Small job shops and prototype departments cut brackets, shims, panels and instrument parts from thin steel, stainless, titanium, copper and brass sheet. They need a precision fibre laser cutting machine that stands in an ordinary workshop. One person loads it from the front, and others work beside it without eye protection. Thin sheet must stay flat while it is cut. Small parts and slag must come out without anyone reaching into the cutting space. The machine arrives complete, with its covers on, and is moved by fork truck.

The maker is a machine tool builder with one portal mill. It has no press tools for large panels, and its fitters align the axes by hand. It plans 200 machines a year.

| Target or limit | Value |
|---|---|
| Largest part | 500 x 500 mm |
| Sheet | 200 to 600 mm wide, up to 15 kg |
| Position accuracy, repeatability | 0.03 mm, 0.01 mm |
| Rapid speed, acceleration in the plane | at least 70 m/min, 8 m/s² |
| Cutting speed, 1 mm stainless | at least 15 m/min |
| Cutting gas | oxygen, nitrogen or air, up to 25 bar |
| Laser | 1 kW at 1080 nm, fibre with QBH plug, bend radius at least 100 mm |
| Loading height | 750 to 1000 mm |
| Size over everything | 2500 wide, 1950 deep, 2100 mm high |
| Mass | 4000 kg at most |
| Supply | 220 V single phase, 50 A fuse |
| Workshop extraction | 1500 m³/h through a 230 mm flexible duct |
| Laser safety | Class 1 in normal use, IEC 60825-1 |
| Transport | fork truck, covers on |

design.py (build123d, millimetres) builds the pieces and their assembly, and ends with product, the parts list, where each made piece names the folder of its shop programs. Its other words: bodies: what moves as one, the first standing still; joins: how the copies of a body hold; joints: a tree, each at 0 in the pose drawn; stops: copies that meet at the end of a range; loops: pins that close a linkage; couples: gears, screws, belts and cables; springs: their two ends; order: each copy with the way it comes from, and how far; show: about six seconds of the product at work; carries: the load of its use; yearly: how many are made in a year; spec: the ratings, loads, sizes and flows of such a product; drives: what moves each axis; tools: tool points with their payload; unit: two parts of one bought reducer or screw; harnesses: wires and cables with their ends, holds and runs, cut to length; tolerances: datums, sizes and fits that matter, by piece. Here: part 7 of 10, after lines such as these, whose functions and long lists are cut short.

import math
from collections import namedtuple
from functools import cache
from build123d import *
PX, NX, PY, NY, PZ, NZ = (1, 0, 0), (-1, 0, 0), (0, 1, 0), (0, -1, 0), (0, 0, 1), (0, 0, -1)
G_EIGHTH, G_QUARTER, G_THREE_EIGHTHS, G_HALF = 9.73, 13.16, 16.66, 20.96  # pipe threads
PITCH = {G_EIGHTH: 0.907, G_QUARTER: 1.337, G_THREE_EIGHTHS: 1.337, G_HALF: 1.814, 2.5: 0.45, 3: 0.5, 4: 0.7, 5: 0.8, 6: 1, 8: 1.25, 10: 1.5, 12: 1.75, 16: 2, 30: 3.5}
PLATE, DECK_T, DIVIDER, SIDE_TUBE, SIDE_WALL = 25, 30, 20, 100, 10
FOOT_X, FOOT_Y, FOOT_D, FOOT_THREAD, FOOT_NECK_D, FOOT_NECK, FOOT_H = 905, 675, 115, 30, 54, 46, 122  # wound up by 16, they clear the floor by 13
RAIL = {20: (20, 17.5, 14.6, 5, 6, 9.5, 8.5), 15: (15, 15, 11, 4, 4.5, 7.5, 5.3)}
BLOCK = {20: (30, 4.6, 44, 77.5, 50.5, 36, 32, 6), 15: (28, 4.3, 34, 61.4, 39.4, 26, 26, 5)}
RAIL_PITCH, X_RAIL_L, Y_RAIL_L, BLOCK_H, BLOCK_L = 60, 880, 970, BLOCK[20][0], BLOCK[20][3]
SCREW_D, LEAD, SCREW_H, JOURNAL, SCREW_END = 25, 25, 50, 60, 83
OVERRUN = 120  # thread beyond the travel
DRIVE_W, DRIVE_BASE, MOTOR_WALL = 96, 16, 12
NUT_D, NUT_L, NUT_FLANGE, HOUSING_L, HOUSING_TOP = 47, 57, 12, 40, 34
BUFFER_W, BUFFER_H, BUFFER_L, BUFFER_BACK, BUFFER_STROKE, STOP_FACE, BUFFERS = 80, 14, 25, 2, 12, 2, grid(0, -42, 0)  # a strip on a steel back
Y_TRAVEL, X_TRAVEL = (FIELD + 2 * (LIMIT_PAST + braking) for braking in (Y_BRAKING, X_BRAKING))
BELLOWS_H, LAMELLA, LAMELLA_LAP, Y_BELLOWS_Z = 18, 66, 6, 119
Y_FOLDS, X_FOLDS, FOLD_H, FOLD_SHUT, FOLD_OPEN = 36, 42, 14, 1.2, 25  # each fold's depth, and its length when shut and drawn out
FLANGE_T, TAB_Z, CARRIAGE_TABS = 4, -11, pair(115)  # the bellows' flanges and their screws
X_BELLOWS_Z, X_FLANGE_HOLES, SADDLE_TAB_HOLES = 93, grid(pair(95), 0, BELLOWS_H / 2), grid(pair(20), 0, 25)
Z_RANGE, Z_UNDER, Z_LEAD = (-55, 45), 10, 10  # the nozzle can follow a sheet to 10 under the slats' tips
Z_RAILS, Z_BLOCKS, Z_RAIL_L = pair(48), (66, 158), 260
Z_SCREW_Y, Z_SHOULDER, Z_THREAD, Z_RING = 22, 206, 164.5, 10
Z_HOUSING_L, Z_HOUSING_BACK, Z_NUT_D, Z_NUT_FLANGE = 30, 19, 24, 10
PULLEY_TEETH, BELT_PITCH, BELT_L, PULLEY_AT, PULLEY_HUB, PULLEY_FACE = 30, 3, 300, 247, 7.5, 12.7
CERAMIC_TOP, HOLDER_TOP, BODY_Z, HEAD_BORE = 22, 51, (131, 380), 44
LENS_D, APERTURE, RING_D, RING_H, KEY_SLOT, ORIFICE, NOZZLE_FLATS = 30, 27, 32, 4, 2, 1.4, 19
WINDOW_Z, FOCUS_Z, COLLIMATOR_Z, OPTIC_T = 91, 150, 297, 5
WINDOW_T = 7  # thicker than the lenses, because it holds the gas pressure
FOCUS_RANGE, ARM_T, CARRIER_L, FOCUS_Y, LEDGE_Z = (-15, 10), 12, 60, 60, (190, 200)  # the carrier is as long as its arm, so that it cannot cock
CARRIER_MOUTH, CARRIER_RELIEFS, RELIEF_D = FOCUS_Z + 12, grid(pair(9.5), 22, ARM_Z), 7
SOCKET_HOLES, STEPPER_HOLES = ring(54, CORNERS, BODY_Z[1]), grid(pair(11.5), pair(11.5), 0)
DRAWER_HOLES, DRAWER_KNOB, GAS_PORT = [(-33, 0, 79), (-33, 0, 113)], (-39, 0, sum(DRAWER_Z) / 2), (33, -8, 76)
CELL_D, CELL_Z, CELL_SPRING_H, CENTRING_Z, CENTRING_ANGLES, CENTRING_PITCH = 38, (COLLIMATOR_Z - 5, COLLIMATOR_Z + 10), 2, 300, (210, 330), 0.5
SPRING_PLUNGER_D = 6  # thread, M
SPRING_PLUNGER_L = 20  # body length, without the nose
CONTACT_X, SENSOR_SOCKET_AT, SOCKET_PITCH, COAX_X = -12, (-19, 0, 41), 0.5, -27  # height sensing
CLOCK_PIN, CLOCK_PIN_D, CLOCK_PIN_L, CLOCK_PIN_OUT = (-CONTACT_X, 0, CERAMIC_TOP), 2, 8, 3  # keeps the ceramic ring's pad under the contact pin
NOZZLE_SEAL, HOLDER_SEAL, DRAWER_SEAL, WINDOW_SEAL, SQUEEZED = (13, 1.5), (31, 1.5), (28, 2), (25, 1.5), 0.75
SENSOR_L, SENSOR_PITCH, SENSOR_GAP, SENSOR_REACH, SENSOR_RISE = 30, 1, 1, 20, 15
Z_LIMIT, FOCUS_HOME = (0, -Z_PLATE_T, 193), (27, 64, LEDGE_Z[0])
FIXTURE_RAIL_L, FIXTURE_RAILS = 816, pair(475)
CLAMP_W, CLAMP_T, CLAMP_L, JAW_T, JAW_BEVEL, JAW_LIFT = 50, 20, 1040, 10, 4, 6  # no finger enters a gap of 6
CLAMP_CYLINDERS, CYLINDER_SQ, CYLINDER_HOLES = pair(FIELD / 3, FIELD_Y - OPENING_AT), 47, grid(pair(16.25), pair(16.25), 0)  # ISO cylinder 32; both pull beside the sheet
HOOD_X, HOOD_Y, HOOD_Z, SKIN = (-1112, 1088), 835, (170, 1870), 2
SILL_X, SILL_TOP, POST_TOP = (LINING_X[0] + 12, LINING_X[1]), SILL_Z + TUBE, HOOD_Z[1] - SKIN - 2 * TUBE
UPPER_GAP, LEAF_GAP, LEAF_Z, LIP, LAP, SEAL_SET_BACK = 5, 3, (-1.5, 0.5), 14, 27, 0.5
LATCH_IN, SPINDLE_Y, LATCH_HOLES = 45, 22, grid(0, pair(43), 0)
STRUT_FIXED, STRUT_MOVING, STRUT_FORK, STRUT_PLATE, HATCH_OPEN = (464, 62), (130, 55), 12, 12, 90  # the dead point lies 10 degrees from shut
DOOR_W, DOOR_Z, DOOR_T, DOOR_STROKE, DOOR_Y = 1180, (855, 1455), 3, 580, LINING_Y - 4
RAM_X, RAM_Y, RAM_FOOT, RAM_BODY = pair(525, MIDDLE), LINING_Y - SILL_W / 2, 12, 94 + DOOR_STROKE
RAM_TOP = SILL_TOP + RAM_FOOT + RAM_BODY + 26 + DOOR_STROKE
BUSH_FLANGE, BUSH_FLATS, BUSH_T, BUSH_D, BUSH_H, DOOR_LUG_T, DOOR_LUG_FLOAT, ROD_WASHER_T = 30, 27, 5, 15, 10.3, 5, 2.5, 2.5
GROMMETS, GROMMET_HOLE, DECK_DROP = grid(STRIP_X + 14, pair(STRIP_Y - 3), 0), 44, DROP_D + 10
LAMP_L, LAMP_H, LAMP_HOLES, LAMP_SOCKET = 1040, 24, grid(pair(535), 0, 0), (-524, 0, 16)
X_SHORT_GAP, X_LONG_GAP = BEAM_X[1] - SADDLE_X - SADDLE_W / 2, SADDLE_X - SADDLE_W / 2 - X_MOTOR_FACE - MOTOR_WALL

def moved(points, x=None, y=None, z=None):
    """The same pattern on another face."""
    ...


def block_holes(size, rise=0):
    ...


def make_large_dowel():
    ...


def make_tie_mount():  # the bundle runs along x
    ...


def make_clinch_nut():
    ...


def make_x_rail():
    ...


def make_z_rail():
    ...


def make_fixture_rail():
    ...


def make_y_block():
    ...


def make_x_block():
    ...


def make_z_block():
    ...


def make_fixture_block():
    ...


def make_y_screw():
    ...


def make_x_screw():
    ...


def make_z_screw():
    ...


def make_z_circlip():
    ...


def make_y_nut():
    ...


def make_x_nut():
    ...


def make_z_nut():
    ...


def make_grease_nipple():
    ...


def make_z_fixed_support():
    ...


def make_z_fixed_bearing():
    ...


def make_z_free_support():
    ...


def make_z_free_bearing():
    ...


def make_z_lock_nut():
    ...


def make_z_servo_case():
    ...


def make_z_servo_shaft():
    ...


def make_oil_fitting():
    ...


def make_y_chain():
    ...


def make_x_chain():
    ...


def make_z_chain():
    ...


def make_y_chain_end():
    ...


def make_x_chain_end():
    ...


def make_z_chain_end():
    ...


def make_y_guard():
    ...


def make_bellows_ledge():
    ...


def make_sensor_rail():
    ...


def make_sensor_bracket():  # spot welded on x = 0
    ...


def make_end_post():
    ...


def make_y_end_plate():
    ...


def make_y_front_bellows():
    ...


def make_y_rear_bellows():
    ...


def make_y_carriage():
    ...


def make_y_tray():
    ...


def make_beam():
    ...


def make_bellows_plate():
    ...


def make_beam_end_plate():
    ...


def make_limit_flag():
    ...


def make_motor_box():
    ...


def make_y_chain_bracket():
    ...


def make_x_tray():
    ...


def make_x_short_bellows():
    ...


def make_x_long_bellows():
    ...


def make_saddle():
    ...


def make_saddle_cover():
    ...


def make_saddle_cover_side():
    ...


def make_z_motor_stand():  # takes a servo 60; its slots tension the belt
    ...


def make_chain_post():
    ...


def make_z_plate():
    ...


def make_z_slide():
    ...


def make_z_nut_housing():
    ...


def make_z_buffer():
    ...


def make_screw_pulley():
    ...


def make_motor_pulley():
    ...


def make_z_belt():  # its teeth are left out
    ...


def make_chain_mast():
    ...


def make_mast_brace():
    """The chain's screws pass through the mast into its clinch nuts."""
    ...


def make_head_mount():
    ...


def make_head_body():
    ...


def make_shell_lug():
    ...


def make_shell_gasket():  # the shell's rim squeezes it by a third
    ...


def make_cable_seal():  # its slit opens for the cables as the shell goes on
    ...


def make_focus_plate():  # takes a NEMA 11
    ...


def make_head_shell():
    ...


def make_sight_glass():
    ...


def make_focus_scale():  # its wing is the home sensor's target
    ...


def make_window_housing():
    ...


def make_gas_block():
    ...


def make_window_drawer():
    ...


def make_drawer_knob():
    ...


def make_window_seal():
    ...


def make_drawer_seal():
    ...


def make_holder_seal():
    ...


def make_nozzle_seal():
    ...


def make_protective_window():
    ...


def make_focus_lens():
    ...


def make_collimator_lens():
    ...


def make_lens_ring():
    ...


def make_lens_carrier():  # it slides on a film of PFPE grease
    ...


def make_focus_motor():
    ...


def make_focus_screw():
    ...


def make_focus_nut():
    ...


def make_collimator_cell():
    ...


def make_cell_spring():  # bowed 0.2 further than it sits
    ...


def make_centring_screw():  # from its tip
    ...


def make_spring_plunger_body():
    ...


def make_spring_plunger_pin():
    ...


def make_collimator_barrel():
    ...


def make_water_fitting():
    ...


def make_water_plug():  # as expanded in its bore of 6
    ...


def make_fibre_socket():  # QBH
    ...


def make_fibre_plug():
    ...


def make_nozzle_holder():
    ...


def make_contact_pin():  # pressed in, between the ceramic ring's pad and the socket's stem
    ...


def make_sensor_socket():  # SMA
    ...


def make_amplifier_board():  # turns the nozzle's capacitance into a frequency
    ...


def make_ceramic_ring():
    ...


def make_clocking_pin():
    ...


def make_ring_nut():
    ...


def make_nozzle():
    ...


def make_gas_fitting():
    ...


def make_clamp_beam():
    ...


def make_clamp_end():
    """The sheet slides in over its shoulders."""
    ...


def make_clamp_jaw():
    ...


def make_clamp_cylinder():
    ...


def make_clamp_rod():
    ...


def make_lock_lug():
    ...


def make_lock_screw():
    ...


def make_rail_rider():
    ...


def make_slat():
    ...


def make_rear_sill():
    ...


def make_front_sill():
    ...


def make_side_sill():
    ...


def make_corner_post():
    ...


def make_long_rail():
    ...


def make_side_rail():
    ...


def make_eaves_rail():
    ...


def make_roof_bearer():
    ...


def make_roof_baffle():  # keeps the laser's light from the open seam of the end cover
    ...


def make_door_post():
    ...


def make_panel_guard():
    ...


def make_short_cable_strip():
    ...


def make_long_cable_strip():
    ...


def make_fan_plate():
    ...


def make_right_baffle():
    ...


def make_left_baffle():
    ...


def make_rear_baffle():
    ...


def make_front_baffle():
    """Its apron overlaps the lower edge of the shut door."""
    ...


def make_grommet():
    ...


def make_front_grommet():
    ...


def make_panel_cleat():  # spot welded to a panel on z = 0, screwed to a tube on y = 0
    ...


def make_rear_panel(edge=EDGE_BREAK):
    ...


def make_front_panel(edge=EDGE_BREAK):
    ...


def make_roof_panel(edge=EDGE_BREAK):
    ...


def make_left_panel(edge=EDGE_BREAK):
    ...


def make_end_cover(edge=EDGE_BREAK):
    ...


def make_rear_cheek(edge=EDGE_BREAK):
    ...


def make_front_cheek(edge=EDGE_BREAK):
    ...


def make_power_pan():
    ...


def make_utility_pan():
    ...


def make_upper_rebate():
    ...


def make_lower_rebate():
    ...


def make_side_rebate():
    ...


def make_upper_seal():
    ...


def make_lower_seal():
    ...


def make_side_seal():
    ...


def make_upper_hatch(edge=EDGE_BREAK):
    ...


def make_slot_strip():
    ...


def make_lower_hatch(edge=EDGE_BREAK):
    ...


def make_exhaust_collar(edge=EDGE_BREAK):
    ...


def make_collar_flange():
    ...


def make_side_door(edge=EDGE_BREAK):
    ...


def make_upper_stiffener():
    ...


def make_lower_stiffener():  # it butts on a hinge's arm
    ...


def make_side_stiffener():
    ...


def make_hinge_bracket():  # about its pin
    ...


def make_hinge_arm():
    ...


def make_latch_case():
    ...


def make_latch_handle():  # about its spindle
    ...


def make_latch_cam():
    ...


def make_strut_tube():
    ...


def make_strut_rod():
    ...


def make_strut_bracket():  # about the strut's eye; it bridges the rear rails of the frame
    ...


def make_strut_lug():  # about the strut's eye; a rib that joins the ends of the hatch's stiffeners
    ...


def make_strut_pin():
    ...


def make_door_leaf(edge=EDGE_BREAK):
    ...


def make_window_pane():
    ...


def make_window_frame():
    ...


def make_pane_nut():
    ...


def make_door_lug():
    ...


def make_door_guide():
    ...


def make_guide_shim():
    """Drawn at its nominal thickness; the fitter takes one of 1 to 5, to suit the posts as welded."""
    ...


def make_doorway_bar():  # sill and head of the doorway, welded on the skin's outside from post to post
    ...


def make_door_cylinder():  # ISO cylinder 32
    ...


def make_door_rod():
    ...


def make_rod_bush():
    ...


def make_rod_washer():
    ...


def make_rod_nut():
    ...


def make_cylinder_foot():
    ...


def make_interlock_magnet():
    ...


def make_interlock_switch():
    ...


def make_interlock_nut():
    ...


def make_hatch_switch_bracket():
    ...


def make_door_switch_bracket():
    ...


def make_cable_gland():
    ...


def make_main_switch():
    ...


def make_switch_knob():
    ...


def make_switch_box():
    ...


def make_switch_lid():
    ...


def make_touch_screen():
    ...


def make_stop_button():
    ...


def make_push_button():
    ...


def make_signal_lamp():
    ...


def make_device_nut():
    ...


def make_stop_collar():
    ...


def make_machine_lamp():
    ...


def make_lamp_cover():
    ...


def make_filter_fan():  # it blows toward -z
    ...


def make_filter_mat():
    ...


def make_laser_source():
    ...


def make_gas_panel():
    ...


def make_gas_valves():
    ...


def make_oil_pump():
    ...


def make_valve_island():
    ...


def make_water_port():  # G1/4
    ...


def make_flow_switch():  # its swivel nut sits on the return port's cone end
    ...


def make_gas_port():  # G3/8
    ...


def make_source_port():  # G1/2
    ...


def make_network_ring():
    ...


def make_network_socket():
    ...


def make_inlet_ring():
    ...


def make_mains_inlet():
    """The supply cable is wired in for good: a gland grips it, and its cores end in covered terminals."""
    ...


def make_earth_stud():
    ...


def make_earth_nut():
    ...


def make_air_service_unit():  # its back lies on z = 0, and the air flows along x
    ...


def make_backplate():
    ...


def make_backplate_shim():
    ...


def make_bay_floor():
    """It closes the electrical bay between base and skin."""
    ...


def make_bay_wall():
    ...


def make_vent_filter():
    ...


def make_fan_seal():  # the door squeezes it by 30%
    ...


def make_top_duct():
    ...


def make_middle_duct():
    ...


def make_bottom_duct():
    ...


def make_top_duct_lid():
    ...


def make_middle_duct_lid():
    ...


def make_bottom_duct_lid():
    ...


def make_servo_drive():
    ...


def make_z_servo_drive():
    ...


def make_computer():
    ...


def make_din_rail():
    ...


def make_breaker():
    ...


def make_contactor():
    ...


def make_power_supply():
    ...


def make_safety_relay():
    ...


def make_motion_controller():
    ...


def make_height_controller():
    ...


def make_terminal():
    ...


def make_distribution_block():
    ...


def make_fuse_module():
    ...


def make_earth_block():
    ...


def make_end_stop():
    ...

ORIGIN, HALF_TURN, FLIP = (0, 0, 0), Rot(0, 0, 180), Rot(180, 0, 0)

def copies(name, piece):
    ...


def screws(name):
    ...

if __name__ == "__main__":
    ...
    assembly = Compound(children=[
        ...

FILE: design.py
        *copies("Y block", make_y_block()),  # Y block
        *copies("Y screw", make_y_screw()),  # Y screw
        *copies("Y nut", make_y_nut()),  # Y nut
        *copies("Y carriage", make_y_carriage()),  # Y carriage
        *copies("Large dowel", make_large_dowel()),  # Large dowel
        *copies("Y guard", make_y_guard()),  # Y guard
        *copies("Bellows ledge", make_bellows_ledge()),  # Bellows ledge
        *copies("Sensor rail", make_sensor_rail()),  # Sensor rail
        *copies("Sensor bracket", make_sensor_bracket()),  # Sensor bracket
        *copies("End post", make_end_post()),  # End post
        *copies("Y end plate", make_y_end_plate()),  # Y end plate
        *copies("Y front bellows", make_y_front_bellows()),  # Y front bellows
        *copies("Y rear bellows", make_y_rear_bellows()),  # Y rear bellows
        *copies("Y tray", make_y_tray()),  # Y tray
        *copies("Y chain", make_y_chain()),  # Y chain
        *copies("Y chain end", make_y_chain_end()),  # Y chain end
        *copies("X chain end", make_x_chain_end()),  # X chain end
        *copies("Z chain end", make_z_chain_end()),  # Z chain end
        *copies("Tie mount", make_tie_mount()),  # Tie mount
        *copies("Beam", make_beam()),  # Beam
        *copies("X rail", make_x_rail()),  # X rail
        *copies("X block", make_x_block()),  # X block
        *copies("X screw", make_x_screw()),  # X screw
        *copies("X nut", make_x_nut()),  # X nut
        *copies("Beam end plate", make_beam_end_plate()),  # Beam end plate
        *copies("Bellows plate", make_bellows_plate()),  # Bellows plate
        *copies("Limit flag", make_limit_flag()),  # Limit flag
        *copies("Motor box", make_motor_box()),  # Motor box
        *copies("Y chain bracket", make_y_chain_bracket()),  # Y chain bracket
        *copies("X tray", make_x_tray()),  # X tray
        *copies("Clinch nut", make_clinch_nut()),  # Clinch nut
        *copies("X chain", make_x_chain()),  # X chain
        *copies("X short bellows", make_x_short_bellows()),  # X short bellows
        *copies("X long bellows", make_x_long_bellows()),  # X long bellows
        *copies("Saddle", make_saddle()),  # Saddle
        *copies("Oil fitting", make_oil_fitting()),  # Oil fitting
        *copies("Saddle cover", make_saddle_cover()),  # Saddle cover
        *copies("Saddle cover side", make_saddle_cover_side()),  # Saddle cover side
        *copies("Z motor stand", make_z_motor_stand()),  # Z motor stand
        *copies("Chain post", make_chain_post()),  # Chain post
        *copies("Z chain", make_z_chain()),  # Z chain
        *copies("Z plate", make_z_plate()),  # Z plate
        *copies("Z block", make_z_block()),  # Z block
        *copies("Z rail", make_z_rail()),  # Z rail
        *copies("Z fixed support", make_z_fixed_support()),  # Z fixed support
        *copies("Z fixed bearing", make_z_fixed_bearing()),  # Z fixed bearing
        *copies("Z free support", make_z_free_support()),  # Z free support
        *copies("Z free bearing", make_z_free_bearing()),  # Z free bearing
        *copies("Z circlip", make_z_circlip()),  # Z circlip
        *copies("Z lock nut", make_z_lock_nut()),  # Z lock nut
        *copies("Z screw", make_z_screw()),  # Z screw
        *copies("Z nut", make_z_nut()),  # Z nut
        *copies("Z nut housing", make_z_nut_housing()),  # Z nut housing
        *copies("Z buffer", make_z_buffer()),  # Z buffer
        *copies("Z servo case", make_z_servo_case()),  # Z servo case
        *copies("Z servo shaft", make_z_servo_shaft()),  # Z servo shaft
        *copies("Screw pulley", make_screw_pulley()),  # Screw pulley
        *copies("Motor pulley", make_motor_pulley()),  # Motor pulley
        *copies("Z belt", make_z_belt()),  # Z belt
        *copies("Z slide", make_z_slide()),  # Z slide
        *copies("Grease nipple", make_grease_nipple()),  # Grease nipple
        *copies("Chain mast", make_chain_mast()),  # Chain mast
        *copies("Mast brace", make_mast_brace()),  # Mast brace
        *copies("Head mount", make_head_mount()),  # Head mount
        *copies("Head body", make_head_body()),  # Head body
        *copies("Head shell", make_head_shell()),  # Head shell
        *copies("Shell gasket", make_shell_gasket()),  # Shell gasket
        *copies("Cable seal", make_cable_seal()),  # Cable seal
        *copies("Shell lug", make_shell_lug()),  # Shell lug
        *copies("Sight glass", make_sight_glass()),  # Sight glass
        *copies("Window housing", make_window_housing()),  # Window housing
        *copies("Gas block", make_gas_block()),  # Gas block
        *copies("Window drawer", make_window_drawer()),  # Window drawer
        *copies("Drawer knob", make_drawer_knob()),  # Drawer knob
        *copies("Window seal", make_window_seal()),  # Window seal
        *copies("Drawer seal", make_drawer_seal()),  # Drawer seal
        *copies("Protective window", make_protective_window()),  # Protective window
        *copies("Focus lens", make_focus_lens()),  # Focus lens
        *copies("Collimator lens", make_collimator_lens()),  # Collimator lens
        *copies("Lens ring", make_lens_ring()),  # Lens ring
        *copies("Lens carrier", make_lens_carrier()),  # Lens carrier
        *copies("Focus scale", make_focus_scale()),  # Focus scale
        *copies("Focus plate", make_focus_plate()),  # Focus plate
        *copies("Focus motor", make_focus_motor()),  # Focus motor
        *copies("Focus screw", make_focus_screw()),  # Focus screw
        *copies("Focus nut", make_focus_nut()),  # Focus nut
        *copies("Collimator cell", make_collimator_cell()),  # Collimator cell
        *copies("Cell spring", make_cell_spring()),  # Cell spring
        *copies("Centring screw", make_centring_screw()),  # Centring screw
        *copies("Spring plunger body", make_spring_plunger_body()),  # Spring plunger body
        *copies("Spring plunger pin", make_spring_plunger_pin()),  # Spring plunger pin
        *copies("Collimator barrel", make_collimator_barrel()),  # Collimator barrel
        *copies("Water fitting", make_water_fitting()),  # Water fitting
        *copies("Water plug", make_water_plug()),  # Water plug
        *copies("Fibre socket", make_fibre_socket()),  # Fibre socket
        *copies("Fibre plug", make_fibre_plug()),  # Fibre plug
        *copies("Nozzle holder", make_nozzle_holder()),  # Nozzle holder
        *copies("Holder seal", make_holder_seal()),  # Holder seal
        *copies("Nozzle seal", make_nozzle_seal()),  # Nozzle seal
        *copies("Contact pin", make_contact_pin()),  # Contact pin
        *copies("Clocking pin", make_clocking_pin()),  # Clocking pin
        *copies("Sensor socket", make_sensor_socket()),  # Sensor socket
        *copies("Amplifier board", make_amplifier_board()),  # Amplifier board
        *copies("Ceramic ring", make_ceramic_ring()),  # Ceramic ring
        *copies("Ring nut", make_ring_nut()),  # Ring nut
        *copies("Nozzle", make_nozzle()),  # Nozzle
        *copies("Gas fitting", make_gas_fitting()),  # Gas fitting
        *copies("Fixture rail", make_fixture_rail()),  # Fixture rail
        *copies("Fixture block", make_fixture_block()),  # Fixture block
        *copies("Clamp beam", make_clamp_beam()),  # Clamp beam
        *copies("Clamp end", make_clamp_end()),  # Clamp end
        *copies("Clamp jaw", make_clamp_jaw()),  # Clamp jaw
        *copies("Clamp cylinder", make_clamp_cylinder()),  # Clamp cylinder
        *copies("Clamp rod", make_clamp_rod()),  # Clamp rod
        *copies("Lock lug", make_lock_lug()),  # Lock lug
        *copies("Lock screw", make_lock_screw()),  # Lock screw
        *copies("Rail rider", make_rail_rider()),  # Rail rider
        *copies("Slat", make_slat()),  # Slat
        *copies("Rear sill", make_rear_sill()),  # Rear sill
        *copies("Front sill", make_front_sill()),  # Front sill
        *copies("Side sill", make_side_sill()),  # Side sill
        *copies("Corner post", make_corner_post()),  # Corner post
        *copies("Long rail", make_long_rail()),  # Long rail
        *copies("Side rail", make_side_rail()),  # Side rail
        *copies("Eaves rail", make_eaves_rail()),  # Eaves rail

        *copies("Roof bearer", make_roof_bearer()),  # Roof bearer
        *copies("Roof baffle", make_roof_baffle()),  # Roof baffle
        *copies("Door post", make_door_post()),  # Door post
        *copies("Short cable strip", make_short_cable_strip()),  # Short cable strip
        *copies("Long cable strip", make_long_cable_strip()),  # Long cable strip
        *copies("Fan plate", make_fan_plate()),  # Fan plate
        *copies("Panel guard", make_panel_guard()),  # Panel guard
        *copies("Left baffle", make_left_baffle()),  # Left baffle
        *copies("Right baffle", make_right_baffle()),  # Right baffle
        *copies("Rear baffle", make_rear_baffle()),  # Rear baffle
        *copies("Front baffle", make_front_baffle()),  # Front baffle
        *copies("Grommet", make_grommet()),  # Grommet
        *copies("Front grommet", make_front_grommet()),  # Front grommet
        *copies("Rear panel", make_rear_panel()),  # Rear panel
        *copies("Front panel", make_front_panel()),  # Front panel
        *copies("Roof panel", make_roof_panel()),  # Roof panel
        *copies("Left panel", make_left_panel()),  # Left panel
        *copies("End cover", make_end_cover()),  # End cover
        *copies("Rear cheek", make_rear_cheek()),  # Rear cheek
        *copies("Front cheek", make_front_cheek()),  # Front cheek
        *copies("Panel cleat", make_panel_cleat()),  # Panel cleat
        *copies("Power pan", make_power_pan()),  # Power pan
        *copies("Utility pan", make_utility_pan()),  # Utility pan
        *copies("Upper hatch", make_upper_hatch()),  # Upper hatch
        *copies("Upper rebate", make_upper_rebate()),  # Upper rebate
        *copies("Upper seal", make_upper_seal()),  # Upper seal
        *copies("Upper stiffener", make_upper_stiffener()),  # Upper stiffener
        *copies("Slot strip", make_slot_strip()),  # Slot strip
        *copies("Lower hatch", make_lower_hatch()),  # Lower hatch
        *copies("Lower rebate", make_lower_rebate()),  # Lower rebate
        *copies("Lower seal", make_lower_seal()),  # Lower seal
        *copies("Lower stiffener", make_lower_stiffener()),  # Lower stiffener
        *copies("Exhaust collar", make_exhaust_collar()),  # Exhaust collar
        *copies("Collar flange", make_collar_flange()),  # Collar flange
        *copies("Side door", make_side_door()),  # Side door
        *copies("Side rebate", make_side_rebate()),  # Side rebate
        *copies("Side seal", make_side_seal()),  # Side seal
        *copies("Side stiffener", make_side_stiffener()),  # Side stiffener
        *copies("Hinge bracket", make_hinge_bracket()),  # Hinge bracket
        *copies("Hinge arm", make_hinge_arm()),  # Hinge arm
        *copies("Latch case", make_latch_case()),  # Latch case
        *copies("Latch handle", make_latch_handle()),  # Latch handle
        *copies("Latch cam", make_latch_cam()),  # Latch cam
        *copies("Strut tube", make_strut_tube()),  # Strut tube
        *copies("Strut rod", make_strut_rod()),  # Strut rod
        *copies("Strut bracket", make_strut_bracket()),  # Strut bracket
        *copies("Strut lug", make_strut_lug()),  # Strut lug
        *copies("Strut pin", make_strut_pin()),  # Strut pin
        *copies("Door leaf", make_door_leaf()),  # Door leaf
        *copies("Window pane", make_window_pane()),  # Window pane
        *copies("Window frame", make_window_frame()),  # Window frame
        *copies("Pane nut", make_pane_nut()),  # Pane nut
        *copies("Door lug", make_door_lug()),  # Door lug
        *copies("Door guide", make_door_guide()),  # Door guide
        *copies("Guide shim", make_guide_shim()),  # Guide shim
        *copies("Doorway bar", make_doorway_bar()),  # Doorway bar
        *copies("Door cylinder", make_door_cylinder()),  # Door cylinder
        *copies("Door rod", make_door_rod()),  # Door rod
        *copies("Rod bush", make_rod_bush()),  # Rod bush
        *copies("Rod washer", make_rod_washer()),  # Rod washer
        *copies("Rod nut", make_rod_nut()),  # Rod nut
        *copies("Cylinder foot", make_cylinder_foot()),  # Cylinder foot
        *copies("Hatch switch bracket", make_hatch_switch_bracket()),  # Hatch switch bracket
        *copies("Door switch bracket", make_door_switch_bracket()),  # Door switch bracket
        *copies("Interlock magnet", make_interlock_magnet()),  # Interlock magnet
        *copies("Interlock switch", make_interlock_switch()),  # Interlock switch
        *copies("Interlock nut", make_interlock_nut()),  # Interlock nut
        *copies("Cable gland", make_cable_gland()),  # Cable gland
        *copies("Main switch", make_main_switch()),  # Main switch
        *copies("Switch knob", make_switch_knob()),  # Switch knob
        *copies("Switch box", make_switch_box()),  # Switch box
        *copies("Switch lid", make_switch_lid()),  # Switch lid
        *copies("Touch screen", make_touch_screen()),  # Touch screen
        *copies("Stop button", make_stop_button()),  # Stop button
        *copies("Reset button", make_push_button()),  # Reset button
        *copies("Pause button", make_push_button()),  # Pause button
        *copies("Start button", make_push_button()),  # Start button
        *copies("Ready lamp", make_signal_lamp()),  # Ready lamp
        *copies("Emission lamp", make_signal_lamp()),  # Emission lamp
        *copies("Fault lamp", make_signal_lamp()),  # Fault lamp
        *copies("Device nut", make_device_nut()),  # Device nut
        *copies("Stop collar", make_stop_collar()),  # Stop collar
        *copies("Machine lamp", make_machine_lamp()),  # Machine lamp
        *copies("Lamp cover", make_lamp_cover()),  # Lamp cover
        *copies("Filter fan", make_filter_fan()),  # Filter fan
        *copies("Filter mat", make_filter_mat()),  # Filter mat
        *copies("Vent filter", make_vent_filter()),  # Vent filter
        *copies("Fan seal", make_fan_seal()),  # Fan seal
        *copies("Laser source", make_laser_source()),  # Laser source
        *copies("Gas panel", make_gas_panel()),  # Gas panel
        *copies("Gas valves", make_gas_valves()),  # Gas valves
        *copies("Oil pump", make_oil_pump()),  # Oil pump
        *copies("Valve island", make_valve_island()),  # Valve island
        *copies("Water port", make_water_port()),  # Water port
        *copies("Return port", make_water_port()),  # Return port
        *copies("Flow switch", make_flow_switch()),  # Flow switch
        *copies("Air service unit", make_air_service_unit()),  # Air service unit
        *copies("Source port", make_source_port()),  # Source port
        *copies("Gas port", make_gas_port()),  # Gas port
        *copies("Network ring", make_network_ring()),  # Network ring
        *copies("Network socket", make_network_socket()),  # Network socket
        *copies("Inlet ring", make_inlet_ring()),  # Inlet ring
        *copies("Mains inlet", make_mains_inlet()),  # Mains inlet
        *copies("Earth stud", make_earth_stud()),  # Earth stud
        *copies("Earth nut", make_earth_nut()),  # Earth nut
        *copies("Backplate", make_backplate()),  # Backplate
        *copies("Backplate shim", make_backplate_shim()),  # Backplate shim
        *copies("Bay floor", make_bay_floor()),  # Bay floor
        *copies("Bay wall", make_bay_wall()),  # Bay wall
        *copies("Servo drive", make_servo_drive()),  # Servo drive
        *copies("Z servo drive", make_z_servo_drive()),  # Z servo drive
        *copies("Computer", make_computer()),  # Computer
        *copies("Din rail", make_din_rail()),  # Din rail
        *copies("Breaker", make_breaker()),  # Breaker
        *copies("Source breaker", make_breaker()),  # Source breaker
        *copies("Contactor", make_contactor()),  # Contactor
        *copies("Power supply", make_power_supply()),  # Power supply
        *copies("Motion controller", make_motion_controller()),  # Motion controller
        *copies("Height controller", make_height_controller()),  # Height controller
        *copies("Safety relay", make_safety_relay()),  # Safety relay
        *copies("Terminal", make_terminal()),  # Terminal
        *copies("Distribution block", make_distribution_block()),  # Distribution block
        *copies("Fuse module", make_fuse_module()),  # Fuse module
        *copies("Earth block", make_earth_block()),  # Earth block
        *copies("End stop", make_end_stop()),  # End stop
        *copies("Top duct", make_top_duct()),  # Top duct
        *copies("Middle duct", make_middle_duct()),  # Middle duct
        *copies("Bottom duct", make_bottom_duct()),  # Bottom duct
        *copies("Top duct lid", make_top_duct_lid()),  # Top duct lid
        *copies("Middle duct lid", make_middle_duct_lid()),  # Middle duct lid
        *copies("Bottom duct lid", make_bottom_duct_lid()),  # Bottom duct lid
        *screws("Castor bolt"),  # Castor bolt
        *screws("Hopper bolt"),  # Hopper bolt
        *screws("Duct and lamp bolt"),  # Duct and lamp bolt
        *screws("Bed bolt"),  # Bed bolt
        *screws("Jack bolt"),  # Jack bolt
        *screws("Bracket bolt"),  # Bracket bolt
        *screws("Support bolt"),  # Support bolt
        *screws("Servo bolt"),  # Servo bolt
        *screws("Buffer bolt"),  # Buffer bolt
        *screws("Nut bolt"),  # Nut bolt
        *screws("Housing bolt"),  # Housing bolt
        *screws("Distributor bolt"),  # Distributor bolt
        *screws("Y base bolt"),  # Y base bolt
        *screws("Y rail bolt"),  # Y rail bolt
        *screws("Y block bolt"),  # Y block bolt
        *screws("Guard bolt"),  # Guard bolt
        *screws("End post bolt"),  # End post bolt
        *screws("Carriage tab bolt"),  # Carriage tab bolt
        *screws("Y flange bolt"),  # Y flange bolt
        *screws("End plate bolt"),  # End plate bolt
        *screws("Y tray bolt"),  # Y tray bolt
        *screws("Chain bolt"),  # Chain bolt
        *screws("Tow bolt"),  # Tow bolt
        *screws("Beam bolt"),  # Beam bolt
        *screws("X rail bolt"),  # X rail bolt
        *screws("X block bolt"),  # X block bolt
        *screws("Beam end bolt"),  # Beam end bolt
        *screws("Saddle tab bolt"),  # Saddle tab bolt
        *screws("X flange bolt"),  # X flange bolt
        *screws("Flag bolt"),  # Flag bolt
        *screws("Motor box bolt"),  # Motor box bolt
        *screws("Tray and bracket bolt"),  # Tray and bracket bolt
        *screws("Z plate bolt"),  # Z plate bolt
        *screws("Z block bolt"),  # Z block bolt
        *screws("Z support bolt"),  # Z support bolt
        *screws("Z servo bolt"),  # Z servo bolt
        *screws("Pulley set screw"),  # Pulley set screw
        *screws("Stand and post bolt"),  # Stand and post bolt
        *screws("Cover bolt"),  # Cover bolt
        *screws("Z rail bolt"),  # Z rail bolt
        *screws("Z nut bolt"),  # Z nut bolt
        *screws("Z housing bolt"),  # Z housing bolt
        *screws("Mast bolt"),  # Mast bolt
        *screws("Mount bolt"),  # Mount bolt
        *screws("Body bolt"),  # Body bolt
        *screws("Window bolt"),  # Window bolt
        *screws("Drawer bolt"),  # Drawer bolt
        *screws("Socket bolt"),  # Socket bolt
        *screws("Stepper bolt"),  # Stepper bolt
        *screws("Focus plate bolt"),  # Focus plate bolt
        *screws("Scale bolt"),  # Scale bolt
        *screws("Board bolt"),  # Board bolt
        *screws("Shell bolt"),  # Shell bolt
        *screws("Shell lug bolt"),  # Shell lug bolt
        *screws("Fixture rail bolt"),  # Fixture rail bolt
        *screws("Fixture block bolt"),  # Fixture block bolt
        *screws("Clamp cylinder bolt"),  # Clamp cylinder bolt
        *screws("Clamp end bolt"),  # Clamp end bolt
        *screws("Jaw bolt"),  # Jaw bolt
        *screws("Lug bolt"),  # Lug bolt
        *screws("Earth screw"),  # Earth screw
        *screws("Rider set screw"),  # Rider set screw
        *screws("Sill bolt"),  # Sill bolt
        *screws("Cleat bolt"),  # Cleat bolt
        *screws("Roof bolt"),  # Roof bolt
        *screws("Pane bolt"),  # Pane bolt
        *screws("Collar bolt"),  # Collar bolt
        *screws("Latch bolt"),  # Latch bolt
        *screws("Guide bolt"),  # Guide bolt
        *screws("Cylinder foot bolt"),  # Cylinder foot bolt
        *screws("Switch bolt"),  # Switch bolt
        *screws("Screen bolt"),  # Screen bolt
        *screws("Panel guard bolt"),  # Panel guard bolt
        *screws("Source bolt"),  # Source bolt
        *screws("Gas panel bolt"),  # Gas panel bolt
        *screws("Valve bolt"),  # Valve bolt
        *screws("Oil and air unit bolt"),  # Oil and air unit bolt
        *screws("Backplate bolt"),  # Backplate bolt
        *screws("Unit bolt"),  # Unit bolt
        *screws("Rail and duct bolt"),  # Rail and duct bolt
        *screws("Baffle bolt"),  # Baffle bolt
        *screws("Magnet bolt"),  # Magnet bolt
        *screws("Fan bolt"),  # Fan bolt
    ])


# The product

STEEL, SHEET, STAINLESS, BEARING = "mild steel S235", "steel DC01", "stainless steel 304", "bearing steel 100Cr6"
ALUMINIUM, BENT_ALUMINIUM, NYLON = "aluminium 6061-T6", "aluminium 5052-H32", "PA6-GF30"
BLACK, WHITE, SILVER = "#2b2b2d paint", "#f1f1f3 paint", "#dcdcde paint"
Y_GUIDE, X_GUIDE, FIXTURE_GUIDE = (f"profile rail and carriage 20, standard, {length} long, 17.8 kN" for length in (Y_RAIL_L, X_RAIL_L, FIXTURE_RAIL_L))
Z_GUIDE = f"profile rail and carriage 15, standard, {Z_RAIL_L} long, 11.4 kN"
Y_BALL_SCREW, X_BALL_SCREW = (f"ball screw and nut 25 x 25, ground, preloaded, thread {travel + OVERRUN} long" for travel in (Y_TRAVEL, X_TRAVEL))
Z_BALL_SCREW = "ball screw and nut 12 x 10, ground, thread 165 long"
BK20, BK10 = (f"fixed screw support BK{size} with a pair of angular contact bearings" for size in (20, 10))
BF20, BF10 = (f"free screw support BF{size} with a sliding deep groove bearing" for size in (20, 10))
SERVO_80, SERVO_60 = "AC servo motor 80 flange, plain shaft, 0.75 kW, 3000 rpm", "AC servo motor 60 flange, shaft with flat, 0.2 kW, 3000 rpm, brake"
FOCUS_DRIVE, PLUNGER = "stepper motor NEMA 11 with lead screw 5 x 1 and nut, 24 V 4 W", "spring plunger M6 x 20, pin, socket, steel, 6 to 19 N"
JAW_CYLINDER = "compact air cylinder 32 x 10, single acting, spring extended, inside thread M8, elbow for tube 6, 340 N at 6 bar"
DOOR_CYLINDER = f"ISO air cylinder 32 x {DOOR_STROKE}, magnetic piston, throttle elbow for tube 6 and silencer, 483 N at 6 bar"
CASTOR, QBH = "heavy swivel castor 110 x 50, plate 130 x 100, 1000 kg", "water-cooled QBH fibre connector and bayonet socket"
HINGE, LATCH = "concealed gooseneck hinge, weld-on, 90 degrees", "quarter-turn lever latch 100 x 32 with key lock and cranked cam"
ROLLER = "stud track roller 22 x 12 with spacing collar, sealed, M10"
GAS_SPRING, ISOLATOR = "gas spring with eyes 8/18, stroke 200, length 485, 500 N", "main switch 63 A, 2 positions 0-1, 3-pole, plate 70 x 70"
LED_BAR, FILTER_FAN = f"machine lamp LED bar 40 x {LAMP_L}, 24 V 32 W, IP67", "filter fan 120 x 120 with guard and mat, 24 V 7 W, 105 m3/h"


def made(material, finish, threads=None):
    return {"material": material, "finish": finish, **({"threads": threads} if threads else {})}


def bought(name, material, finish, grams, threads=None):
    return {"bought": name, "grams": grams, **made(material, finish, threads)}


def thread(male, d, pitch, start, end):
    return [{"male": male, "d": d, "pitch": pitch, "from": [0, 0, start], "to": [0, 0, end]}]


def threads_at(places, way, d, depth, pitch=None):
    return [{"male": False, "d": d, "pitch": pitch or PITCH[d], "from": p, "to": tuple(Vector(p) + Vector(way) * depth)} for p in places]


def runner_block(name, size, grams):
    return bought(name, BEARING, "grey steel", grams, threads_at(block_holes(size), NZ, RAIL[size][3], BLOCK[size][-1]))


def way_cover(width, pleats, grams, tapped_at=None):
    """It shuts no further than the length of one lamella."""
    shut, drawn = (max(round(2 * FLANGE_T + pleats * fold), LAMELLA + LAMELLA_LAP) for fold in (FOLD_SHUT, FOLD_OPEN))
    threads = tapped_at and threads_at(moved(X_FLANGE_HOLES, y=tapped_at), NY, 4, 10)
    return {**bought(f"bellows way cover {width} x {BELLOWS_H} with stainless lamellas and steel flanges, {pleats} folds, {shut} to {drawn} long", "coated polyester cloth", "#e4e4e6 paint", grams, threads), "flexible": True}


def gas_seal(bore, cord):
    return {"bought": f"ORING {bore}x{cord}", "material": "rubber FKM", "finish": "brown rubber"}


def device(name, finish):
    return bought(name, "PC V0", finish, 50, thread(True, 22, 1, 0, -14))


def rail_device(name, grams):
    return bought(name, "PA6-GF30 V0", "light grey plastic", grams)


NUT_THREAD = thread(False, SCREW_D, LEAD, HOUSING_L / 2 + NUT_FLANGE - NUT_L, HOUSING_L / 2 + NUT_FLANGE)
PIECES = {
    # Base
    "Floor plate": made(STEEL, BLACK),
    "Deck plate": made(STEEL, BLACK),
    "Front plate": made(STEEL, BLACK),
    "Rear plate": made(STEEL, BLACK),
    "Left partition": made(STEEL, BLACK),
    "Right partition": made(STEEL, BLACK),
    "Bulkhead": made(STEEL, BLACK),
    "Source divider": made(STEEL, BLACK),
    "Electric divider": made(STEEL, BLACK),
    "Lower tube": made(STEEL, BLACK),
    "Upper tube": made(STEEL, BLACK),
    "Lifting bearer": made(STEEL, BLACK),
    "Sole": made(STEEL, BLACK, thread(False, FOOT_THREAD, 3.5, 0, PLATE)),
    "Leg cheek": made(STEEL, BLACK),
    "Leg web": made(STEEL, BLACK),
    "Front pad": made(STEEL, BLACK),
    "Side pad": made(STEEL, BLACK),
    "Bed pad": made(STEEL, BLACK),
    "Mirrored bed pad": made(STEEL, BLACK),
    "Bed stop": made(STEEL, BLACK),
    "Sill bracket": made(STEEL, BLACK),
    "Side bracket": made(STEEL, BLACK),
    "Drawer runner": made(STEEL, BLACK),
    "Foot": made("steel C45", "blackened steel", thread(True, FOOT_THREAD, 3.5, FOOT_NECK + 8, FOOT_H)),
    "Foot nut": {"bought": "ISO4035 M30", "finish": "blackened steel"},
    "Castor fork": bought(CASTOR, STEEL, BLACK, 2300),
    "Castor wheel": bought(CASTOR, "PA6 cast", "#6f6b3c plastic", 700),
    "Hopper end": made(SHEET, "blackened steel"),
    "Hopper side": made(SHEET, "blackened steel"),
    "Slag shield": made(SHEET, "blackened steel"),
    "Scrap drawer": made(SHEET, "blackened steel"),  # paint would burn under the slag
    "Drawer skid": made(STEEL, "blackened steel"),
    "Roller stud": bought(ROLLER, BEARING, "blackened steel", 40, thread(True, 10, 1.5, 0, -23)),
    "Roller ring": bought(ROLLER, BEARING, "ground steel", 23),
    "Duct half": made(SHEET, BLACK),
    "Chain grommet": bought(f"split sealing grommet, two ways, for a bore of {DECK_DROP}", "rubber NBR", "black rubber", 22),
    "Motor grommet": bought(f"split sealing grommet, one way, for a bore of {DECK_DROP}", "rubber NBR", "black rubber", 24),
    "Granite bed": made("granite", "#625857 granite"),
    "Lifting insert": bought("bonded stone insert M16, 30 x 60", STAINLESS, "steel", 245, threads_at([ORIGIN], NZ, 16, 56)),
    "Large insert": bought("bonded stone insert M8, 18 x 30", STAINLESS, "steel", 50, threads_at([ORIGIN], NZ, 8, 26)),
    "Small insert": bought("bonded stone insert M5, 12 x 22", STAINLESS, "steel", 17, threads_at([ORIGIN], NZ, 5, 18)),
    "Bed washer": made(STEEL, "blackened steel"),
    # Drives of Y, Y and X
    "Motor bracket": made("cast iron", BLACK),
    "Small dowel": {"bought": "ISO2338 6x20"},
    "Support pad": made("steel C45", "blackened steel"),
    "Buffer": bought(f"buffer strip {BUFFER_W} x {BUFFER_H} x {BUFFER_L} on a steel back, Shore 90 A, 70 J at {BUFFER_STROKE} mm", "rubber PU", "black rubber", 46),
    "Fixed support": bought(BK20, "steel C45", "blackened steel", 1035),
    "Fixed bearing": bought(BK20, BEARING, "ground steel", 123),
    "Free support": bought(BF20, "steel C45", "blackened steel", 686),
    "Free bearing": bought(BF20, BEARING, "ground steel", 70),
    "Circlip": {**bought("shaft circlip DIN 471 20 x 1.2, groove 19 x 1.3", "spring steel", "blackened steel", 1.3), "flexible": True},
    "Lock nut": bought("bearing lock nut M20 x 1", "steel C45", "blackened steel", 40, thread(False, 20, 1, 0, 11)),
    "Coupling": bought("bellows coupling 15 N m, 49 x 59, clamp hubs, bores 17 and 19", ALUMINIUM, "aluminium", 215),
    "Servo case": bought(SERVO_80, "aluminium and steel", "black paint", 2088),
    "Servo shaft": bought(SERVO_80, "steel C45", "steel", 312),
    "Nut housing": made(ALUMINIUM, "aluminium"),
    "Oil distributor": bought("piston oil distributor, five outlets of 0.03 ml for tube 4, 20 bar", "brass C360", "brass", 210),
    "Limit sensor": bought("inductive sensor M8 x 30, flush, 2 mm on all metals, PNP 24 V, with lead", "brass, nickel plated", "nickel", 12, thread(True, 8, SENSOR_PITCH, 0, -SENSOR_L)),
    "Sensor nut": {"bought": "ISO4035 M8x1", "finish": "nickel"},
    # Y axes
    "Y base": made(STEEL, SILVER),
    "Y rail": bought(Y_GUIDE, BEARING, "ground steel", 2140),
    "Y block": runner_block(Y_GUIDE, 20, 300),
    "Y screw": bought(Y_BALL_SCREW, BEARING, "bright steel", 3100, thread(True, SCREW_D, LEAD, 0, Y_TRAVEL + OVERRUN) + thread(True, 20, 1, -JOURNAL, 15 - JOURNAL)),
    "Y nut": bought(Y_BALL_SCREW, BEARING, "grey steel", 658, NUT_THREAD),
    "Y carriage": made(ALUMINIUM, "aluminium"),
    "Large dowel": {"bought": "ISO2338 8x24"},
    "Y guard": made(SHEET, SILVER),
    "Bellows ledge": made(SHEET, SILVER),
    "Sensor rail": made(SHEET, SILVER),
    "Sensor bracket": made(SHEET, SILVER),
    "End post": made(ALUMINIUM, "aluminium"),
    "Y end plate": made(ALUMINIUM, SILVER),
    "Y front bellows": way_cover(327, Y_FOLDS, 1300),
    "Y rear bellows": way_cover(327, Y_FOLDS, 1300),
    "Y tray": made(BENT_ALUMINIUM, SILVER),
    "Y chain": bought(f"closed drag chain 34 x 75 inside, R 115, travel {Y_TRAVEL}", NYLON, "black plastic", 1700),
    "Y chain end": bought("end bracket with strain relief comb, for a closed drag chain 34 x 75 inside", NYLON, "black plastic", 46),
    "X chain end": bought("end bracket with strain relief comb, for a closed drag chain 48 x 65 inside", NYLON, "black plastic", 59),
    "Z chain end": bought("end bracket with strain relief comb, for a closed drag chain 34 x 56 inside", NYLON, "black plastic", 59),
    "Tie mount": bought("adhesive cable tie mount 20 x 30", "PA66", "black plastic", 2),
    # Gantry
    "Beam": made("aluminium A356", SILVER),
    "X rail": bought(X_GUIDE, BEARING, "ground steel", 1945),
    "X block": runner_block(X_GUIDE, 20, 300),
    "X screw": bought(X_BALL_SCREW, BEARING, "bright steel", 3033, thread(True, SCREW_D, LEAD, 0, X_TRAVEL + OVERRUN) + thread(True, 20, 1, -JOURNAL, 15 - JOURNAL)),
    "X nut": bought(X_BALL_SCREW, BEARING, "grey steel", 658, NUT_THREAD),
    "Beam end plate": made(ALUMINIUM, SILVER),
    "Bellows plate": made(SHEET, BLACK),
    "Limit flag": made(SHEET, SILVER),
    "Motor box": made(BENT_ALUMINIUM, SILVER),
    "Y chain bracket": made(SHEET, SILVER),
    "X tray": made(BENT_ALUMINIUM, SILVER),
    "Clinch nut": {"bought": "CLINCH M5"},
    "X chain": bought(f"closed drag chain 48 x 65 inside, R 135, travel {X_TRAVEL}", NYLON, "black plastic", 2200),
    "X short bellows": way_cover(218, X_FOLDS, 900, X_SHORT_GAP),
    "X long bellows": way_cover(218, X_FOLDS, 900, X_LONG_GAP + MOTOR_WALL),
    # Saddle and Z axis
    "Saddle": made(ALUMINIUM, "aluminium"),
    "Oil fitting": bought("compression fitting M6 for oil tube 4, straight, 40 bar", "brass C360", "brass", 8, thread(True, 6, 1, 0, -5)),
    "Saddle cover": made(BENT_ALUMINIUM, SILVER),
    "Saddle cover side": made(BENT_ALUMINIUM, SILVER),
    "Z motor stand": made(STEEL, "zinc steel"),
    "Chain post": made(SHEET, "zinc steel"),
    "Z chain": bought("closed drag chain 34 x 56 inside, R 150, travel 100", NYLON, "black plastic", 1400),
    "Z plate": made(ALUMINIUM, "aluminium"),
    "Z block": runner_block(Z_GUIDE, 15, 180),
    "Z rail": bought(Z_GUIDE, BEARING, "blackened steel", 375),
    "Z fixed support": bought(BK10, "steel C45", "blackened steel", 370),
    "Z fixed bearing": bought(BK10, BEARING, "ground steel", 30),
    "Z free support": bought(BF10, "steel C45", "blackened steel", 270),
    "Z free bearing": bought(BF10, BEARING, "ground steel", 12),
    "Z circlip": {**bought("shaft circlip DIN 471 8 x 0.8, groove 7.6 x 0.9", "spring steel", "blackened steel", 0.2), "flexible": True},
    "Z lock nut": bought("bearing lock nut M10 x 1", "steel C45", "blackened steel", 6, thread(False, 10, 1, 0, 6)),
    "Z screw": bought(Z_BALL_SCREW, BEARING, "bright steel", 180, thread(True, 12, Z_LEAD, 0, Z_THREAD) + thread(True, 10, 1, -41, -30)),
    "Z nut": bought(Z_BALL_SCREW, BEARING, "grey steel", 140, thread(False, 12, Z_LEAD, 2, Z_HOUSING_L + Z_NUT_FLANGE)),
    "Z nut housing": made(ALUMINIUM, "aluminium"),
    "Z buffer": bought("polyurethane ring buffer 18 x 24.5 x 10", "rubber PU", "black rubber", 3),
    "Z servo case": bought(SERVO_60, "aluminium and steel", "black paint", 1170),
    "Z servo shaft": bought(SERVO_60, "steel C45", "steel", 130),
    "Screw pulley": bought("timing pulley HTD 3M, 30 teeth, 9 mm belt, bore 8", ALUMINIUM, "aluminium", 24, threads_at([(-4, 0, PULLEY_HUB / 2)], NX, 4, 6)),
    "Motor pulley": bought("timing pulley HTD 3M, 30 teeth, 9 mm belt, bore 14", ALUMINIUM, "aluminium", 22, threads_at([(-7, 0, PULLEY_HUB / 2)], NX, 4, 6)),
    "Z belt": bought("timing belt HTD 300-3M-9", "rubber CR", "black rubber", 7),
    "Z slide": made(ALUMINIUM, "aluminium"),
    "Grease nipple": bought("grease nipple DIN 71412 A, M6", STEEL, "zinc steel", 3, thread(True, 6, 1, 0, -5)),
    "Chain mast": made(BENT_ALUMINIUM, "aluminium"),
    "Mast brace": made(SHEET, "zinc steel"),
    # Cutting head
    "Head mount": made(ALUMINIUM, "aluminium"),
    "Head body": made(ALUMINIUM, "aluminium"),
    "Head shell": made("PC-ABS V0", "white plastic"),
    "Shell gasket": made("foam", "black foam"),
    "Cable seal": made("foam", "black foam"),
    "Shell lug": made(ALUMINIUM, "aluminium"),
    "Sight glass": made("acrylic", "clear grey"),
    "Window housing": made(ALUMINIUM, "aluminium"),
    "Gas block": made(ALUMINIUM, "aluminium", thread(False, 30, 1, HOLDER_TOP + 1.2, HOLDER_TOP + 12) + threads_at([GAS_PORT], NX, G_EIGHTH, 9)),
    "Window drawer": made(ALUMINIUM, "aluminium", thread(False, RING_D, 1, WINDOW_Z + WINDOW_T - 1, WINDOW_Z + 13)),
    "Drawer knob": bought("mushroom knob 16 with stud M4", STAINLESS, "stainless steel", 14, thread(True, 4, 0.7, 0, -8)),
    "Window seal": gas_seal(*WINDOW_SEAL),
    "Drawer seal": gas_seal(*DRAWER_SEAL),
    "Protective window": bought(f"protective window 30 x {WINDOW_T}, coated for 1080 nm", "quartz glass", "clear", 11),
    "Focus lens": bought("focusing lens 30, f 150, coated for 1080 nm", "quartz glass", "clear", 9),
    "Collimator lens": bought("collimating lens 30, f 100, coated for 1080 nm", "quartz glass", "clear", 9),
    "Lens ring": made("brass C360", "brass", thread(True, RING_D, 1, 0, RING_H)),
    "Lens carrier": made("brass C360", "brass", thread(False, RING_D, 1, FOCUS_Z + OPTIC_T - 1, CARRIER_MOUTH)),
    "Focus scale": made(STAINLESS, "stainless steel"),
    "Focus plate": made(ALUMINIUM, "aluminium", threads_at([FOCUS_HOME], PZ, 8, LEDGE_Z[1] - LEDGE_Z[0], SENSOR_PITCH)),
    "Focus motor": bought(FOCUS_DRIVE, "aluminium and steel", "black paint", 110, threads_at(STEPPER_HOLES, PZ, 2.5, 5)),
    "Focus screw": bought(FOCUS_DRIVE, STAINLESS, "steel", 14, thread(True, 5, 1, BODY_Z[0] + 1 - LEDGE_Z[1], -2)),
    "Focus nut": bought(FOCUS_DRIVE, "phosphor bronze", "bronze", 6, thread(False, 5, 1, 0, ARM_T)),
    "Collimator cell": made("brass C360", "brass", thread(False, RING_D, 1, COLLIMATOR_Z + OPTIC_T - 1, CELL_Z[1])),
    "Cell spring": {**bought("curved spring washer 33 x 43 x 0.4", "stainless spring steel 301", "stainless steel", 2), "flexible": True},
    "Centring screw": bought("fine adjustment screw M8 x 0.5 x 18, socket 4, flat tip", STAINLESS, "stainless steel", 6, thread(True, 8, CENTRING_PITCH, 3, 18)),
    "Spring plunger body": bought(PLUNGER, "mild steel", "blackened steel", 2.75, thread(True, SPRING_PLUNGER_D, 1, -SPRING_PLUNGER_L, 0)),
    "Spring plunger pin": bought(PLUNGER, "hardened steel", "hardened steel", 0.25),
    "Collimator barrel": made(ALUMINIUM, "aluminium"),
    "Water fitting": bought("push-in fitting G1/8 for water tube 6, straight, 10 bar", STAINLESS, "stainless steel", 14, thread(True, G_EIGHTH, PITCH[G_EIGHTH], 0, -6)),
    "Water plug": bought("expanding sealing plug 6 x 6", STAINLESS, "stainless steel", 1),
    "Fibre socket": bought(QBH, STAINLESS, "stainless steel", 280),
    "Fibre plug": bought(QBH, STAINLESS, "stainless steel", 180),
    "Nozzle holder": made("stainless steel 303", "stainless steel", thread(True, 30, 1, HOLDER_TOP + 2, HOLDER_TOP + 10) + thread(True, 34, 1, CERAMIC_TOP, CERAMIC_TOP + 7)),
    "Holder seal": gas_seal(*HOLDER_SEAL),
    "Nozzle seal": gas_seal(*NOZZLE_SEAL),
    "Contact pin": bought("double-ended spring contact in a PEEK sleeve 3 x 15, free length 18.5", "brass C360", "gold", 0.4),
    "Clocking pin": {"bought": f"ISO2338 {CLOCK_PIN_D}x{CLOCK_PIN_L}"},
    "Sensor socket": bought("SMA socket, screw-in M6 x 0.5", "brass C360", "gold", 3, thread(True, 6, SOCKET_PITCH, 0, -3.5)),
    "Amplifier board": made("FR4", "green plastic"),
    "Ceramic ring": bought("ceramic nozzle insulator 30 with contact pad and dowel hole, M11 x 0.75", "alumina", "white ceramic", 18, thread(False, 11, 0.75, 12, 22)),
    "Ring nut": made("stainless steel 303", "stainless steel", thread(False, 34, 1, 19, 30)),
    "Nozzle": made("copper", "copper", thread(True, 11, 0.75, 13.5, 18)),
    "Gas fitting": bought("push-in swivel elbow G1/8 for tube 8, 30 bar", "brass C360", "nickel", 18, thread(True, G_EIGHTH, PITCH[G_EIGHTH], 0, -7)),
    # Sheet fixture
    "Fixture rail": bought(FIXTURE_GUIDE, BEARING, "ground steel", 1770),
    "Fixture block": runner_block(FIXTURE_GUIDE, 20, 300),
    "Clamp beam": made(ALUMINIUM, "aluminium"),  # bare like the riders, so that they earth the sheet
    "Clamp end": made(ALUMINIUM, "aluminium"),
    "Clamp jaw": made(ALUMINIUM, "aluminium"),  # light enough for the cylinders' springs to lift it
    "Clamp cylinder": bought(JAW_CYLINDER, ALUMINIUM, "aluminium", 210, threads_at(CYLINDER_HOLES, NZ, 6, 16)),
    "Clamp rod": bought(JAW_CYLINDER, "steel C45", "chrome", 70, threads_at([(0, 0, CLAMP_T + JAW_LIFT)], NZ, 8, 14)),
    "Lock lug": made(STEEL, "blackened steel"),
    "Lock screw": bought("knurled thumb screw M12 x 40, brass tip", STEEL, "blackened steel", 85, thread(True, 12, 1.75, 0, 40)),
    "Rail rider": made(ALUMINIUM, "aluminium"),
    "Slat": made(STEEL, "blackened steel"),
    # Hood
    "Rear sill": made(STEEL, WHITE),
    "Front sill": made(STEEL, WHITE),
    "Side sill": made(STEEL, WHITE),
    "Corner post": made(STEEL, WHITE),
    "Long rail": made(STEEL, WHITE),
    "Side rail": made(STEEL, WHITE),
    "Eaves rail": made(STEEL, WHITE),
    "Roof bearer": made(STEEL, WHITE),
    "Roof baffle": made(SHEET, WHITE),
    "Door post": made(STEEL, WHITE),
    "Short cable strip": made(SHEET, WHITE),
    "Long cable strip": made(SHEET, WHITE),
    "Fan plate": made(SHEET, WHITE),
    "Panel guard": made(BENT_ALUMINIUM, WHITE),
    "Left baffle": made(SHEET, BLACK),
    "Right baffle": made(SHEET, BLACK),
    "Rear baffle": made(SHEET, BLACK),
    "Front baffle": made(SHEET, BLACK),
    "Grommet": bought(f"split sealing grommet, two ways, for a hole of {GROMMET_HOLE} in sheet of {SKIN}", "rubber EPDM", "black rubber", 15),
    "Front grommet": bought(f"split sealing grommet, one way, for a hole of {GROMMET_HOLE} in sheet of {SKIN}", "rubber EPDM", "black rubber", 17),
    "Rear panel": made(SHEET, WHITE),
    "Front panel": made(SHEET, WHITE),
    "Roof panel": made(SHEET, WHITE),
    "Left panel": made(SHEET, WHITE),
    "End cover": made(SHEET, WHITE),
    "Rear cheek": made(SHEET, WHITE),
    "Front cheek": made(SHEET, WHITE),
    "Panel cleat": made(SHEET, WHITE),
    "Power pan": made(SHEET, WHITE),
    "Utility pan": made(SHEET, WHITE),
    # Hatches
    "Upper hatch": made(SHEET, WHITE),
    "Upper rebate": made(SHEET, WHITE),
    "Upper seal": made("foam", "black foam"),
    "Upper stiffener": made(STEEL, WHITE),
    "Slot strip": made(SHEET, WHITE),
    "Lower hatch": made(SHEET, WHITE),
    "Lower rebate": made(SHEET, WHITE),
    "Lower seal": made("foam", "black foam"),
    "Lower stiffener": made(STEEL, WHITE),
    "Exhaust collar": made(SHEET, WHITE),
    "Collar flange": made(SHEET, WHITE),
    "Side door": made(SHEET, WHITE),
    "Side rebate": made(SHEET, WHITE),
    "Side seal": made("foam", "black foam"),
    "Side stiffener": made(STEEL, WHITE),
    "Hinge bracket": bought(HINGE, STEEL, "steel", 30),
    "Hinge arm": bought(HINGE, STEEL, "steel", 140),
    "Latch case": bought(LATCH, "zinc", "light grey paint", 130, threads_at(moved(LATCH_HOLES, z=LEAF_Z[0]), NZ, 4, 5)),
    "Latch handle": bought(LATCH, "zinc", "light grey paint", 55),
    "Latch cam": bought(LATCH, STEEL, "zinc steel", 22),
    "Strut tube": bought(GAS_SPRING, STEEL, "black paint", 158),
    "Strut rod": bought(GAS_SPRING, "steel C35", "chrome", 115),
    "Strut bracket": made(STEEL, WHITE),
    "Strut lug": made(STEEL, WHITE),
    "Strut pin": bought(f"shoulder screw ISO 7379 8 x {STRUT_FORK}, M6", "alloy steel 42CrMo4", "blackened steel", 12, thread(True, 6, 1, 0, -11)),
    # Loading door
    "Door leaf": made(SHEET, "dark grey paint"),
    "Window pane": bought("laser safety window 880 x 480 x 6, OD 6 at 1080 nm, drilled", "acrylic", "clear green", 3000),
    "Window frame": made(SHEET, "dark grey paint"),
    "Pane nut": {"bought": "ISO7040 M5"},
    "Door lug": made(STEEL, "dark grey paint"),
    "Door guide": made("UHMW-PE", "black plastic"),
    "Guide shim": made(BENT_ALUMINIUM, "aluminium"),
    "Doorway bar": made(STEEL, WHITE),
    "Door cylinder": bought(DOOR_CYLINDER, ALUMINIUM, "aluminium", 1500, threads_at(CYLINDER_HOLES, PZ, 6, 16)),
    "Door rod": bought(DOOR_CYLINDER, "steel C45", "chrome", 650, thread(True, 10, 1.25, RAM_TOP - SILL_TOP - RAM_FOOT, RAM_TOP - SILL_TOP - RAM_FOOT + 22)),
    "Rod bush": made("steel C45", "zinc steel", thread(False, 10, 1.25, 0, BUSH_H)),
    "Rod washer": bought("large washer ISO 7093, 10.5 x 30 x 2.5, 300 HV", "steel C45", "zinc steel", 12),
    "Rod nut": {"bought": "ISO4032 M10x1.25"},
    "Cylinder foot": made(ALUMINIUM, "aluminium"),
    # Interlocks
    "Hatch switch bracket": made(SHEET, WHITE),
    "Door switch bracket": made(SHEET, WHITE),
    "Interlock magnet": bought("coded actuator 20 x 10 for a safety sensor", NYLON, "red plastic", 10),
